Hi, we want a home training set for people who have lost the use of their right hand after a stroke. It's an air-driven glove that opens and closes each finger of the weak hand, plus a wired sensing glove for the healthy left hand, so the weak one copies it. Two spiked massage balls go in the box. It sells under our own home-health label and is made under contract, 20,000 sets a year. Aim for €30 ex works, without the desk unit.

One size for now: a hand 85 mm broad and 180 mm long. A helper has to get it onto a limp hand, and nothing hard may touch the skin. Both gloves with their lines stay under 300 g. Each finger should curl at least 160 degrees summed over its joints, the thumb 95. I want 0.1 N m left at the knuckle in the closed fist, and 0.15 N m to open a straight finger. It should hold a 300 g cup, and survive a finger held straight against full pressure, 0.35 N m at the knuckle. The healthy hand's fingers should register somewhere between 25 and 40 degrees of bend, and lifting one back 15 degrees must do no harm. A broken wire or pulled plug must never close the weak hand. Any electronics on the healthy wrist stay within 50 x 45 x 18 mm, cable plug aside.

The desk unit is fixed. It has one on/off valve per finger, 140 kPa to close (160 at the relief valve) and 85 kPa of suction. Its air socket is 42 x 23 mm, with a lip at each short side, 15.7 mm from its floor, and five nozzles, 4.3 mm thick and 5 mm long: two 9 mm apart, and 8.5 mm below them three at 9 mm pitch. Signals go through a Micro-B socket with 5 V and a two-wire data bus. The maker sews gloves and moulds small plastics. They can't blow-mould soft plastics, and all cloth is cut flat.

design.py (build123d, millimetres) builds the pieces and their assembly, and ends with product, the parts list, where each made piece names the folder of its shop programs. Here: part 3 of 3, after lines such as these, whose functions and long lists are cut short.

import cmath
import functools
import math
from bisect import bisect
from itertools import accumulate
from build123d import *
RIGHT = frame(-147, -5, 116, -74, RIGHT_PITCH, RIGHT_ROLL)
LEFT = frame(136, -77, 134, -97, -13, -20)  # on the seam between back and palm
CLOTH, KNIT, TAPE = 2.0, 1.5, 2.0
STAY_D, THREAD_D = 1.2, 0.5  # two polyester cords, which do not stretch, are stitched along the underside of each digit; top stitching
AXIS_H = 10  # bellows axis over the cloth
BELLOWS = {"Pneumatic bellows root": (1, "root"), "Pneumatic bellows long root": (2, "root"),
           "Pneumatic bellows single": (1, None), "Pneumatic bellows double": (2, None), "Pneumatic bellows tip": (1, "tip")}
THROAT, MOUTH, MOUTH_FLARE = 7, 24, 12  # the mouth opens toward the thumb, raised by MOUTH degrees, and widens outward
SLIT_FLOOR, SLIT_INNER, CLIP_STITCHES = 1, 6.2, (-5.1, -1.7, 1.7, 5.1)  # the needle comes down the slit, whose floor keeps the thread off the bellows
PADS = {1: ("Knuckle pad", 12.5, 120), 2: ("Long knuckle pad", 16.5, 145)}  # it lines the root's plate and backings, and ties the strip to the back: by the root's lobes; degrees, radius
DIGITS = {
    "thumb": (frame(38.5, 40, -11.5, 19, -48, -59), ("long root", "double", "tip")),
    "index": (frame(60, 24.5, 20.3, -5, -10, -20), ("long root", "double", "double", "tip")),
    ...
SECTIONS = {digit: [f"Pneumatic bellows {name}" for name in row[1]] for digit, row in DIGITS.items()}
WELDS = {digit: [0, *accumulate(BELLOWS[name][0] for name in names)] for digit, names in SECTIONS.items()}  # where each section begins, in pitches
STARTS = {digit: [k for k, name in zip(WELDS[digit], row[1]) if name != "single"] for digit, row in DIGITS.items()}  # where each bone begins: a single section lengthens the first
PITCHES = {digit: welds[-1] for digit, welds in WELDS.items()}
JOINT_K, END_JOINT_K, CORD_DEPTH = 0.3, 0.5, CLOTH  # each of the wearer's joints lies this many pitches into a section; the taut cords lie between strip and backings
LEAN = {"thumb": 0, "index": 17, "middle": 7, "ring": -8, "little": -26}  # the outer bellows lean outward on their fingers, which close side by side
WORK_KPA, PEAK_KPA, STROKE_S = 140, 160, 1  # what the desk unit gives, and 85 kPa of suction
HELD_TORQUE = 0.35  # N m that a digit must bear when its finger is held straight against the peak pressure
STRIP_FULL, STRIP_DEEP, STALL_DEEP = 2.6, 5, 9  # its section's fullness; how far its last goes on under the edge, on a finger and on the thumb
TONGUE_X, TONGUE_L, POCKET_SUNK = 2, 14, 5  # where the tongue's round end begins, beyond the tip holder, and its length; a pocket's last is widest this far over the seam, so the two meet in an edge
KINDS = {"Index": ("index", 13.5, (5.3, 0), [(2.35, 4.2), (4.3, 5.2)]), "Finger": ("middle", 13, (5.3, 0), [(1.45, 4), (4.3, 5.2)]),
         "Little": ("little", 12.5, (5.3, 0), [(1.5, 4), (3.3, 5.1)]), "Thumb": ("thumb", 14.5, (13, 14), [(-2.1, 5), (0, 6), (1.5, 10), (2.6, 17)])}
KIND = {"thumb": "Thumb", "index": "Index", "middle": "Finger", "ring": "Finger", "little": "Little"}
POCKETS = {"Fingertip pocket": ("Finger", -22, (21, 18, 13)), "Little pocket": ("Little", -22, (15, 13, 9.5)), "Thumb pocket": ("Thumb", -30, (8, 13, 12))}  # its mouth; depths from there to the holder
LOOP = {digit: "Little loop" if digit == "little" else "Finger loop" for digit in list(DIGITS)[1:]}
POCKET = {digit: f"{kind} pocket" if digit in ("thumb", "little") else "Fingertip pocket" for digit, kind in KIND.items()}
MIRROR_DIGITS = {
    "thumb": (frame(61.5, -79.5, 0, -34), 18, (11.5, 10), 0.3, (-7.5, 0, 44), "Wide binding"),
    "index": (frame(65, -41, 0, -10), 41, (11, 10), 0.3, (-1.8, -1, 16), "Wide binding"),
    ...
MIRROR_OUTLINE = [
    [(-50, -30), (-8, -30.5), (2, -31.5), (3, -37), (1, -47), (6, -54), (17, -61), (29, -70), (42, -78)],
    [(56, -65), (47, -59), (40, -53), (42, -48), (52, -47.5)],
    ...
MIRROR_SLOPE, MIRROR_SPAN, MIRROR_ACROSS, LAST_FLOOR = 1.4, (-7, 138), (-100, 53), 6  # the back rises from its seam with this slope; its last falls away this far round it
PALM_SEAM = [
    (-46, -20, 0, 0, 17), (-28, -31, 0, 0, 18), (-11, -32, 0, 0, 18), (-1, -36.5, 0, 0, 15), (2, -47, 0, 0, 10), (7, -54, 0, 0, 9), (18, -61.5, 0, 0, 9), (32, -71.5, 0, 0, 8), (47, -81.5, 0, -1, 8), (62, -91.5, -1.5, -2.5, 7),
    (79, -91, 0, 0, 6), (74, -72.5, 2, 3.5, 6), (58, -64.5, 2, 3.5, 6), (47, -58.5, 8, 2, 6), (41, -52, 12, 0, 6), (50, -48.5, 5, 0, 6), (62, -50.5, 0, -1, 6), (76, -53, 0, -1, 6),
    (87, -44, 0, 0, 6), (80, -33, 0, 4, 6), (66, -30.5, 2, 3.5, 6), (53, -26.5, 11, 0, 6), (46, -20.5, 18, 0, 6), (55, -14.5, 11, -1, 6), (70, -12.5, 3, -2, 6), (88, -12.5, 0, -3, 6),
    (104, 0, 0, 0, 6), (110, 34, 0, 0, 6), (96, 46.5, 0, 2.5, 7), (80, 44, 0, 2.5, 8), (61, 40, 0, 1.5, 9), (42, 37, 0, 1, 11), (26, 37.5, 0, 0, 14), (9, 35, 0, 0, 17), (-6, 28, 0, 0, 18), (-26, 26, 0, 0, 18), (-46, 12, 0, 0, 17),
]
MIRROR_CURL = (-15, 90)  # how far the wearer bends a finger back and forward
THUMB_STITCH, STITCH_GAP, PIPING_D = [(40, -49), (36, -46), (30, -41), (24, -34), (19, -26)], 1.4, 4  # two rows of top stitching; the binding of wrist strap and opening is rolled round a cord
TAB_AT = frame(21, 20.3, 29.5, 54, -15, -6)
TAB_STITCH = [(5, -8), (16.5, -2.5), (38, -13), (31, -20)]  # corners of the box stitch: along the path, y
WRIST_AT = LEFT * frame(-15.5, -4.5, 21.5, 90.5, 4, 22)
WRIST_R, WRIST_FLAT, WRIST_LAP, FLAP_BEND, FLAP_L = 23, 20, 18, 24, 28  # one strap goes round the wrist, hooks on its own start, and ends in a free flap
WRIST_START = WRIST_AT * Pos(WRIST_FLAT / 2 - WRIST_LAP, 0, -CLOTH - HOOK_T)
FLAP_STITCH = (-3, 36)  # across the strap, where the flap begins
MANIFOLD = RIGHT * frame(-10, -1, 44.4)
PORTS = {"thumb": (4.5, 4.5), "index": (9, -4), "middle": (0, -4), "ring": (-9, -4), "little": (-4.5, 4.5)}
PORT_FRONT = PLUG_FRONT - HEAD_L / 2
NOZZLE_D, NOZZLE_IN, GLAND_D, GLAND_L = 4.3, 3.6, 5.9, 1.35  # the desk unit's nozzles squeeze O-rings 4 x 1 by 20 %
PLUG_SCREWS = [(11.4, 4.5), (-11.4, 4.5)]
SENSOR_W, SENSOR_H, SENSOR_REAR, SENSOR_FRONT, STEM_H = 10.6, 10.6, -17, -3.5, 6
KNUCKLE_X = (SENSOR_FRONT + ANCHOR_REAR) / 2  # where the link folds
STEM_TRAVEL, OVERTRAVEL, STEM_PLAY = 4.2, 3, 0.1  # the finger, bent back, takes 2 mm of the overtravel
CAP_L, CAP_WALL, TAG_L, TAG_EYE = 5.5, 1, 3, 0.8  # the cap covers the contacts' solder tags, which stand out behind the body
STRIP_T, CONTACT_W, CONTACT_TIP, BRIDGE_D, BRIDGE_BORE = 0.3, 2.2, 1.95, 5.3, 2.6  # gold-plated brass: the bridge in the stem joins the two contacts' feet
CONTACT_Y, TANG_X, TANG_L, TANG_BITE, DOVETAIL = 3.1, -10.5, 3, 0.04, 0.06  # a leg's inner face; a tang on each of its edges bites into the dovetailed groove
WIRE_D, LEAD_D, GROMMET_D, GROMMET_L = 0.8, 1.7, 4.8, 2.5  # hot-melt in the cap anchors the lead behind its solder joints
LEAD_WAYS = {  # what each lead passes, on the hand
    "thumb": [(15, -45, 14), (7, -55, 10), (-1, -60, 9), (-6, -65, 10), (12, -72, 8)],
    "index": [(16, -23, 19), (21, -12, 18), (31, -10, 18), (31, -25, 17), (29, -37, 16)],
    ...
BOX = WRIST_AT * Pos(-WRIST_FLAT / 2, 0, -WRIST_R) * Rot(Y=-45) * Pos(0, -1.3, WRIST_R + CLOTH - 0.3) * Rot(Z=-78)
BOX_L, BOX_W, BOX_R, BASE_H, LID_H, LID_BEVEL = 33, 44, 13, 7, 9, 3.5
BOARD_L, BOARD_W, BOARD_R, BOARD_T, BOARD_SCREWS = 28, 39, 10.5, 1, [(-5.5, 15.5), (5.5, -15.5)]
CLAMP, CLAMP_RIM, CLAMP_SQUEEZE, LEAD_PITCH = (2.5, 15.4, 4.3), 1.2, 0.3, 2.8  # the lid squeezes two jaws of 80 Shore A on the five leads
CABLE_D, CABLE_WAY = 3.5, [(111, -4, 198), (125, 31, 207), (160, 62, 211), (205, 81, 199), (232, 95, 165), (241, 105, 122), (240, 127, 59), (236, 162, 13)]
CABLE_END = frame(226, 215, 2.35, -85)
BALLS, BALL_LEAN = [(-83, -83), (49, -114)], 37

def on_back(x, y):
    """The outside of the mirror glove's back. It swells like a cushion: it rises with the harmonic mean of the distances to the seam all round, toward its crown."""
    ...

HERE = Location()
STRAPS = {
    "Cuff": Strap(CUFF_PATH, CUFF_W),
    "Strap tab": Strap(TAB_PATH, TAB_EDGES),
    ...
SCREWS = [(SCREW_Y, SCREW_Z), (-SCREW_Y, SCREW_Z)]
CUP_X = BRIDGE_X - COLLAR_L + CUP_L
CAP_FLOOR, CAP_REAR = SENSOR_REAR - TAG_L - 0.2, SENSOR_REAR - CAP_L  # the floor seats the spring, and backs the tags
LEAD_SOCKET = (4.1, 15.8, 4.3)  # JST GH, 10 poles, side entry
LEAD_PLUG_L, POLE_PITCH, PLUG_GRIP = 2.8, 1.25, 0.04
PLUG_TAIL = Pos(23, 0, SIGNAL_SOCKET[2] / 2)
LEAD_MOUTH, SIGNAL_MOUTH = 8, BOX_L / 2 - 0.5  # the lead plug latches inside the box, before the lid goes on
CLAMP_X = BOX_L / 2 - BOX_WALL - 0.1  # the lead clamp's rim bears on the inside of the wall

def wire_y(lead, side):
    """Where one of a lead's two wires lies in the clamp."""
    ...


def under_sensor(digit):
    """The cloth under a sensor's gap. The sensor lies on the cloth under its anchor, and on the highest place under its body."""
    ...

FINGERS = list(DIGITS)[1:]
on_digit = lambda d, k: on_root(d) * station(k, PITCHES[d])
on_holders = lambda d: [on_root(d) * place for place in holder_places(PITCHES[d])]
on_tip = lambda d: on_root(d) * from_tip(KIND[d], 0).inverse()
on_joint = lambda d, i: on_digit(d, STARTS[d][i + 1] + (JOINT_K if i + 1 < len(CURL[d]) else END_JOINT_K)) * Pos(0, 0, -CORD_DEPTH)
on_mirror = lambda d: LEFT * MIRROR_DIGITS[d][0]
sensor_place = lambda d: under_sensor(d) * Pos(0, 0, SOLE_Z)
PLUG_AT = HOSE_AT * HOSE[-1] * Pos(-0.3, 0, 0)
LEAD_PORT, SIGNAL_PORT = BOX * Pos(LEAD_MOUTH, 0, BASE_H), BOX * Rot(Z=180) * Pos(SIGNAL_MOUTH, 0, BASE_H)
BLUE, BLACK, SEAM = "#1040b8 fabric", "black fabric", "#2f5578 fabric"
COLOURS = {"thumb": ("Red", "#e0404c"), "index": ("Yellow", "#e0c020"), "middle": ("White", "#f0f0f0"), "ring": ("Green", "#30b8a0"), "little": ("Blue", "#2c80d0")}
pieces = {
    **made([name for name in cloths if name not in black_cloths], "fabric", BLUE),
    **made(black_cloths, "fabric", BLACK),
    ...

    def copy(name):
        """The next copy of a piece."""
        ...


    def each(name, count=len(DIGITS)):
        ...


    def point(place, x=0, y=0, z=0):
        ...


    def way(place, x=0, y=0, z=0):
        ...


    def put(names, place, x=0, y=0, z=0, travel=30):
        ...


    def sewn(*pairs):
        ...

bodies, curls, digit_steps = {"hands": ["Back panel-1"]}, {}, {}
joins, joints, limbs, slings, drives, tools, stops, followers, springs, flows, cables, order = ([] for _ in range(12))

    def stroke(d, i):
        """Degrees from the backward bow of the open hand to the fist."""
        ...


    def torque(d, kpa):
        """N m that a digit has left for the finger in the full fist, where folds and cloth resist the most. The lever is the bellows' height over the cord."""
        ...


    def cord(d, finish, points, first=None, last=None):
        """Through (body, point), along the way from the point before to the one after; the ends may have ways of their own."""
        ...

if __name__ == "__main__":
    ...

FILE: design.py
    def stays(d, link_at):
        """The two cords, from the root holder's plate to the tip holder's; and the overlock along the strip's edge, round the fingertip and back."""
        half, pitches = KINDS[KIND[d]][1], PITCHES[d]
        along = lambda ks, y, depth: [(link_at(k), (on_digit(d, k) * Pos(0, y, -depth)).position) for k in ks]
        seam = lambda k, x, y: (link_at(k), (on_tip(d) * Pos(x, y, 0)).position)
        tongue = [seam(pitches, TONGUE_X + TONGUE_L * math.sin(a) ** (2 / STRIP_FULL), half * math.cos(a)) for a in (j * math.pi / 6 for j in range(7))]
        side = lambda y: along(range(STARTS[d][1] + 1, pitches), y, KINDS[KIND[d]][2][0] - STAY_D / 2) if d in FINGERS else [seam(pitches - 2, POCKETS[POCKET[d]][1], y)]
        cords = [along(range(pitches + 1), way * sum(CLIP_STITCHES[2:]) / 2, CORD_DEPTH) for way in (1, -1)]
        return [cord(STAY_D, SEAM, points) for points in (*cords, [*side(half), *tongue, *side(-half)[::-1]])]

    for n, d in enumerate(DIGITS, 1):
        pitches, root, places, nipple_n, ferrule_n = PITCHES[d], STARTS[d][1], on_holders(d), f"Nipple-{n}", f"Ferrule-{n}"
        holders = [f"Root holder-{n}", *(copy("Clip") for _ in places[1:-1]), f"Tip holder-{n}"]
        unders = [copy("Stiffener"), *(copy("Backing") for _ in places[1:-1]), copy("Stiffener")]
        threads = [copy("Root thread"), *(copy("Clip thread") for _ in places[1:-1]), copy("Tip thread")]
        strip, pocket, pad, lining_n, sections = copy(f"{KIND[d]} strip"), copy(POCKET[d]), copy(PADS[root][0]), copy("Lining" if d in FINGERS else "Thumb lining"), [copy(name) for name in SECTIONS[d]]
        loops = [copy(LOOP[d])] if d in FINGERS else []
        names = ("knuckle", "middle joint", "end joint") if d in FINGERS else ("knuckle", "end joint")
        links = ["hands", *(f"{d} link {i + 1}" for i in range(len(names)))]
        link_at, section_at = (lambda k: links[bisect(STARTS[d][1:], k - 0.5)]), (lambda k: sections[bisect(WELDS[d][1:], k - 0.5)])  # of the pitch that ends at k
        for i, name in enumerate(names):
            joint = f"{d} {name}"
            curls[joint], bodies[links[i + 1]] = stroke(d, i), []
            joints.append({"name": joint, "type": "hinge", "on": links[i], "moves": links[i + 1], "at": point(on_joint(d, i)), "axis": way(on_joint(d, 0) * Rot(X=LEAN[d]), y=1),
                           "range": [0, curls[joint]], "flexes": section_at(STARTS[d][i + 1] + 1), **({"holds_by": "load"} if i else {})})
        for before, section, k in zip(sections, sections[1:], WELDS[d][1:]):
            bodies[link_at(k + 1)].append(section)
            joins.append([before, section, "weld"])
        for k, (holder, under, thread) in enumerate(zip(holders, unders, threads)):
            cloth = strip if k > root or d == "thumb" else "Knuckle yoke-1" if k == root else "Back panel-1"
            bodies[link_at(k)] += [holder, under, thread]
            joins += sewn((holder, cloth), (thread, holder)) + [[thread, under, "sew" if 0 < k < pitches else "tie"], [holder, section_at(k) if k else nipple_n, "snap"]]
        bodies[links[1]].append(pad)
        bodies[links[-2]] += [strip, *loops]
        bodies[links[-1]] += [pocket, lining_n]
        slings += [[pad, *links[:2]], [strip, links[-3], links[-1]], [pocket, *links[-2:]]]
        drives.append({"joint": f"{d} knuckle", "by": sections[:2], "rated": torque(d, WORK_KPA), "peak": torque(d, PEAK_KPA), "speed": curls[f"{d} knuckle"] / STROKE_S})
        joins += [[nipple_n, sections[0], "press"], [ferrule_n, sections[0], "crimp"], [unders[0], pad, "glue"], [unders[-1], lining_n, "glue"]]
        joins += sewn((pad, unders[root + 1]), (pocket, strip), (lining_n, pocket), *((loop, strip) for loop in loops))
        cables += stays(d, link_at)
        first = root + 1 if d in FINGERS else 0  # the holders before this one stand on the back of the hand
        stitch = lambda k: {"put": [threads[k]], "in_place": "threaded"}
        sew_on = lambda ks: [step for k in ks for step in (put(holders[k], places[k], z=1, travel=15), put(unders[k], places[k], z=-1, travel=15), stitch(k))]
        order += [
            {"group": f"{d} bellows", "steps": [
                {"put": sections[:1]}, *(put(piece, places[k], x=1, travel=10) for piece, k in zip(sections[1:], WELDS[d][1:])),
                *(put(piece, places[0], x=-1, travel=10) for piece in (ferrule_n, nipple_n))]},  # welded, crimped, then leak-tested
            {"group": d, "steps": [
                {"put": [strip]}, *sew_on(range(first, pitches)), *(put(piece, places[-1], z=-1) for piece in (unders[-1], lining_n, *loops, pocket)), put(pad, places[root], z=-1)]},
        ]
        # The tested bellows is squeezed into root holder and clips from the thumb's side, and the tip holder is hooked on its neck.
        digit_steps[d] = [*sew_on(range(first)), put(f"@{d}", places[0], z=-1 if d in FINGERS else 1, travel=40),
                          put(f"@{d} bellows", places[0] * Rot(X=MOUTH), y=1), put(holders[-1], places[-1], y=1, travel=20), stitch(-1)]
        tools.append({"on": holders[-1], "at": point(on_tip(d), -2, 0, -9), "payload_kg": 0.06})
        flows.append({"of": "air", "bar": PEAK_KPA / 100, "in": point(PLUG_AT, PORT_FRONT + NOZZLE_IN - 0.5, *PORTS[d]), "out": point(on_digit(d, pitches - 0.35), z=AXIS_H), "bore": 2})
        tube, hose, connector_n = f"{d.capitalize()} tube-1", f"{d.capitalize()} hose-1", f"Connector-{n}"
        pushed_on = [(tube, nipple_n), (tube, connector_n), (f"{COLOURS[d][0]} sleeve-1", tube), (hose, connector_n), (hose, f"Plug barb-{n}")]
        joins += [[a, b, "press"] for a, b in pushed_on]
    joins += sewn(("Cuff-1", "Back panel-1"), ("Cuff hook-1", "Cuff-1"), ("Cuff pad-1", "Cuff-1"), ("Manifold body-1", "Cuff-1"), ("Manifold cover-1", "Cuff pad-1"))
    joins += sewn(("Palm strap-1", "Back panel-1"), ("Strap tab-1", "Palm strap-1"), ("Tab hook-1", "Strap tab-1"), ("Web guard-1", "Palm strap-1"))
    joins += sewn(("Knuckle yoke-1", "Back panel-1"), ("Thumb strip-1", "Back panel-1"))

    order += [
        {"group": "tab", "steps": [{"put": ["Strap tab-1"]}, put("Tab hook-1", RIGHT * TAB_AT, z=-1, travel=10)]},
        {"group": "palm strap", "steps": [{"put": ["Palm strap-1"]}, put("Web guard-1", RIGHT * TAB_AT, y=-1, travel=50)]},
        {"group": "cuff", "steps": [{"put": ["Cuff-1"]}, put("Cuff hook-1", RIGHT, x=1), put("Cuff pad-1", RIGHT, x=-1)]},
        {"group": "plug", "steps": [
            {"put": ["Hose plug-1"]}, put(each("Plug barb"), PLUG_AT, x=-1, travel=15), put(each("O-ring"), PLUG_AT, x=-1, travel=10),
            put("Plug face-1", PLUG_AT, x=-1, travel=10), put(each("Plug screw", len(PLUG_SCREWS)), PLUG_AT, x=-1, travel=12)]},
        {"group": "manifold", "steps": [
            {"put": ["Manifold body-1"]}, put(each("Connector"), MANIFOLD, x=-1, travel=40),
            put("Manifold cover-1", MANIFOLD, x=-1), put(each("Manifold screw", len(SCREWS)), MANIFOLD, x=-1, travel=20)]},
        {"group": "driven glove", "steps": [
            {"put": ["Back panel-1"]}, put("Knuckle yoke-1", RIGHT, x=1), put("@cuff", RIGHT, x=-1, travel=40),
            *(step for d in reversed(DIGITS) for step in digit_steps[d]),  # from the little finger on, so that the clips' mouths lie free
            put("@palm strap", RIGHT, z=-1, travel=60), put("@tab", RIGHT * TAB_AT, z=1), put("@manifold", MANIFOLD, z=1),
            *({"put": [f"{d.capitalize()} tube-1"], "in_place": "threaded"} for d in DIGITS),
            *({"put": [f"{COLOURS[d][0]} sleeve-1"], "along": f"{d.capitalize()} tube-1"} for d in DIGITS),
            put([f"{d.capitalize()} hose-1" for d in DIGITS], MANIFOLD, x=-1, travel=12),
            put("@plug", PLUG_AT, x=-1)]},
    ]

    # ---- Mirror glove. The straight finger's anchor holds the stem in. As the finger bends, the stem follows the anchor out, until at
    # some 30 degrees its bridge joins the two contacts. Only a shut circuit closes the driven finger: a broken lead reads as an open hand.
    finger_steps, between = [], [MIRROR_ACROSS[0], *(crotch[0][1] for crotch in MIRROR_OUTLINE[1:-1]), MIRROR_ACROSS[1]]
    for n, d in enumerate(DIGITS, 1):
        back, gusset, binding, place = "Mirror back-1", f"Mirror {d} gusset-1", copy(MIRROR_DIGITS[d][-1]), sensor_place(d)
        finger, slider, housing, tape, contacts = f"mirror {d}", f"{d} stem", f"Sensor body-{n}", f"Link-{n}", [copy("Contact") for _ in range(2)]
        bodies[slider], fold = [f"Stem-{n}", f"Bridge-{n}"], (under_sensor(d) if d in FINGERS else on_mirror(d) * Pos(0, 0, KNIT)) * Pos(KNUCKLE_X, 0, 0)
        # Each finger of the back folds under its sensor's gap, with the wearer's finger
        limbs.append({"name": finger, "of": back, "box": [[point(LEFT.inverse() * fold)[0], between[n - 1], -1], [MIRROR_SPAN[1], between[n], 20]], "at": point(fold),
                      "axis": way(on_mirror(d), y=1), "range": list(MIRROR_CURL), "with": [gusset, binding, f"Anchor-{n}"]})
        joints.append({"name": slider, "type": "slide", "on": "hands", "moves": slider, "at": point(place, z=STEM_H), "axis": way(place, x=1), "range": [-OVERTRAVEL, STEM_TRAVEL]})
        slings += [[piece, "hands", finger] for piece in (gusset, tape)]
        stops += [{"joint": slider, "at": -OVERTRAVEL, "between": [f"Stem-{n}", f"Sensor cap-{n}"]}, {"joint": slider, "at": STEM_TRAVEL, "between": [f"Bridge-{n}", contacts[0]]}]
        followers.append({"joint": slider, "between": [f"Stem-{n}", f"Anchor-{n}"], "toward": 1})
        springs.append({"copy": f"Stem spring-{n}", "from": ["hands", point(place, CAP_FLOOR, 0, STEM_H)], "to": [slider, point(place, CUP_X, 0, STEM_H)]})
        joins += sewn(*((piece, back) for piece in (gusset, binding, housing, tape, f"Anchor-{n}")), (gusset, "Mirror palm-1"), (binding, gusset), (f"Anchor-{n}", tape), (housing, tape))
        joins += [[f"Sensor cap-{n}", housing, "glue"], [f"Stem-{n}", f"Bridge-{n}", "overmould"], *([piece, housing, "press"] for piece in contacts)]  # the cap with solvent, once the sensor is tested
        order += [
            {"group": f"{d} plunger", "steps": [{"put": [f"Bridge-{n}"]}, put(f"Stem-{n}", place, x=-1, travel=15)]},
            {"group": f"{d} sensor", "steps": [{"put": [housing]}, *(put(piece, place, x=-1) for piece in (contacts, f"@{d} plunger", f"Stem spring-{n}", f"Sensor cap-{n}"))]},
        ]
        finger_steps += [*(put(piece, place, z=1) for piece in (tape, f"Anchor-{n}", f"@{d} sensor")), put(gusset, LEFT, z=-1), put(binding, on_mirror(d), x=1, travel=10)]
    joins += sewn(("Mirror palm-1", "Mirror back-1"), *((piece, "Wrist strap-1") for piece in ("Mirror back-1", "Mirror palm-1", "Flap hook-1", "Box base-1")))
    for port in ("Lead", "Signal"):
        joins += [[f"{port} socket-1", "Junction board-1", "solder"], [f"{port} plug-1", f"{port} socket-1", "press"]]
    order += [
        {"group": "board", "steps": [{"put": ["Junction board-1"]}, put(["Lead socket-1", "Signal socket-1"], BOX, z=1, travel=10), put("Lead plug-1", BOX, x=1, travel=8)]},
        {"group": "box", "steps": [
            {"put": ["Box base-1"]}, put("@board", BOX, z=1), *(put(piece, BOX, z=1) for piece in each("Lead clamp", 2)),
            put("Box lid-1", BOX, z=1), put(each("Box screw", len(BOARD_SCREWS)), BOX, z=-1, travel=12)]},
        {"group": "wrist strap", "steps": [{"put": ["Wrist strap-1"]}, put("Flap hook-1", WRIST_AT, y=1), put("@box", BOX, z=1)]},
        {"group": "mirror glove", "steps": [
            {"put": ["Mirror back-1"]}, *finger_steps, put("Mirror palm-1", LEFT, z=-1, travel=50),
            put("@wrist strap", WRIST_AT, y=1, travel=50), put("Signal plug-1", BOX, x=-1, travel=10)]},
        {"put": ["@driven glove"]}, put("@mirror glove", HERE, x=1, travel=50), put("Signal plug-2", HERE, z=1, travel=20), put(each("Ball", len(BALLS)), HERE, y=-1, travel=150),
    ]

    def on_hands(points):
        return [("hands", p) for p in points]

    def sensor_wire(n, d, side):
        """One of a sensor's two wires, from its pole of the plug, through the lead clamp and the cap, to the outside of its contact's tag."""
        off, sensor, level = side * (LEAD_D - WIRE_D) / 2, sensor_place(d) * Pos(0, 0, STEM_H), BOX * Pos(0, 0, BASE_H + LEAD_SOCKET[2] / 2)
        pole, hole = (2 * n - 4 + side / 2) * POLE_PITCH, wire_y(n, side)
        box = [(LEAD_MOUTH + LEAD_PLUG_L - 1.5, pole), (LEAD_MOUTH + LEAD_PLUG_L, pole), (CLAMP_X - CLAMP_RIM, hole), (CLAMP_X + CLAMP[0] + CLAMP_RIM, hole)]
        cap = [(CAP_REAR - GROMMET_L - 1, off), (CAP_REAR, 2 * off), (SENSOR_REAR - TAG_L / 2, side * (CONTACT_Y + STRIP_T + WIRE_D / 2))]
        box, cap = [(level * Pos(p)).position for p in box], [(sensor * Pos(p)).position for p in cap]
        middles, up = [box[-1], *((LEFT * Pos(p)).position for p in LEAD_WAYS[d]), cap[0]], Vector(way(LEFT, z=1))
        wire = cord(WIRE_D, "black rubber", on_hands([*box, *(p + up.cross(c - a).normalized() * off for a, p, c in zip(middles, middles[1:], middles[2:])), *cap]), last=way(sensor, x=1))
        for entry in wire["through"][: len(box)]:
            entry[2] = way(BOX, x=1)
        wire["through"][-len(cap)][2] = way(sensor, x=1)
        return wire

    def stitching(points):
        return cord(THREAD_D, "#0c2470 fabric", on_hands(points))

    def piping():
        """The binding round the wrist strap, in one run."""
        strap = STRAPS["Wrist strap"]
        rows = [row for i, row in enumerate(strap.edges) if i % 2 == 0 or row[0] > strap.length - 5]
        return cord(PIPING_D, BLACK, on_hands([(WRIST_START * strap.at(row[0]) * Pos(0, row[side], CLOTH / 2)).position for side, way in ((1, 1), (2, -1)) for row in rows[::way]]))

    on_left = lambda points: [(LEFT * Pos(p)).position for p in points]
    keyhole = [[*MIRROR_OUTLINE[-1][1:-1], (MIRROR_SPAN[0], MIRROR_OUTLINE[-1][-1][1])], [row[:2] for row in PALM_SEAM[-6:-2]]]  # the edges of back and palm
    on_tab = lambda s, y: (RIGHT * TAB_AT * STRAPS["Strap tab"].at(s) * Pos(0, y, CLOTH + 0.1)).position
    tails = [SIGNAL_PORT * PLUG_TAIL, CABLE_END * PLUG_TAIL * Rot(Z=180)]
    cables += [
        cord(CABLE_D, "black rubber", on_hands([tails[0].position, *map(Vector, CABLE_WAY), tails[1].position]), *(way(tail, x=1) for tail in tails)),
        *(sensor_wire(n, d, side) for n, d in enumerate(DIGITS) for side in (-1, 1)),
        *(stitching([on_tab(*(u + (v - u) * j / 3 for u, v in zip(a, b))) for j in range(4)]) for a, b in zip(TAB_STITCH, [*TAB_STITCH[1:], TAB_STITCH[0]])),
        *(stitching(on_left(on_back(x - behind, y - behind) for x, y in THUMB_STITCH)) for behind in (0, STITCH_GAP)),
        *(cord(PIPING_D - 1, BLACK, on_hands(on_left(edge))) for edge in keyhole), piping(),
        stitching([(WRIST_AT * Pos(WRIST_FLAT / 2, y, CLOTH + 0.1)).position for y in FLAP_STITCH]),
    ]

    def closed(**shares):
        """Each named digit of the driven glove, bent by a share of its range, and the mirror glove's, bent until its sensor shuts."""
        driven = {joint: round(angle * shares[joint.split()[0]]) for joint, angle in curls.items() if joint.split()[0] in shares}
        return driven | {f"mirror {d}": 36 if share else 0 for d, share in shares.items()}

    grasp, rest = closed(thumb=0.55, index=0.6, middle=0.46, ring=0.42, little=0.63), closed(**dict.fromkeys(DIGITS, 0))
    product = {
        "name": "Pneumatic hand rehabilitation glove with mirror glove",
        "yearly": 20000,
        "pieces": pieces, "bodies": bodies, "joins": joins, "joints": joints, "limbs": limbs, "drives": drives, "tools": tools,
        "slings": slings, "stops": stops, "followers": followers, "springs": springs, "order": order,
        # One rail: 5 V, 8 mA, from the desk unit, which fuses it, over the signal cable (5 V, ground, SDA, SCL) to the junction board.
        # Each of the five sensors pulls an input of the board's TCA9554 port expander low, over its own two wires and the 10-pole plug.
        # Each bellows is driven by its own valve in the desk unit, over one tube of the hose.
        # The desk unit (pump, valves, relief valve, stop key, cells) is a controller in its own case: hose and cable end at their plugs
        "cables": cables,  # with the cords under the strips, the overlock, the piping and the top stitching
        "show": [{"move": grasp, "seconds": 1.6}, {"move": rest, "seconds": 1.2}, {"move": closed(index=0.5), "seconds": 1},
                 {"move": closed(index=0, little=0.5), "seconds": 1.2}, {"move": rest, "seconds": 1}],
        "stands": False, "beside": each("Ball", len(BALLS)),  # the gloves are worn
        "spec": {"grams": 245, "volts": 5, "flows": flows, "loads": [
            *({"in": f"{name}-1", "bar": PEAK_KPA / 100} for name in BELLOWS),
            {"joint": "index knuckle", "newton_metres": HELD_TORQUE}]},  # a finger that is held straight
    }
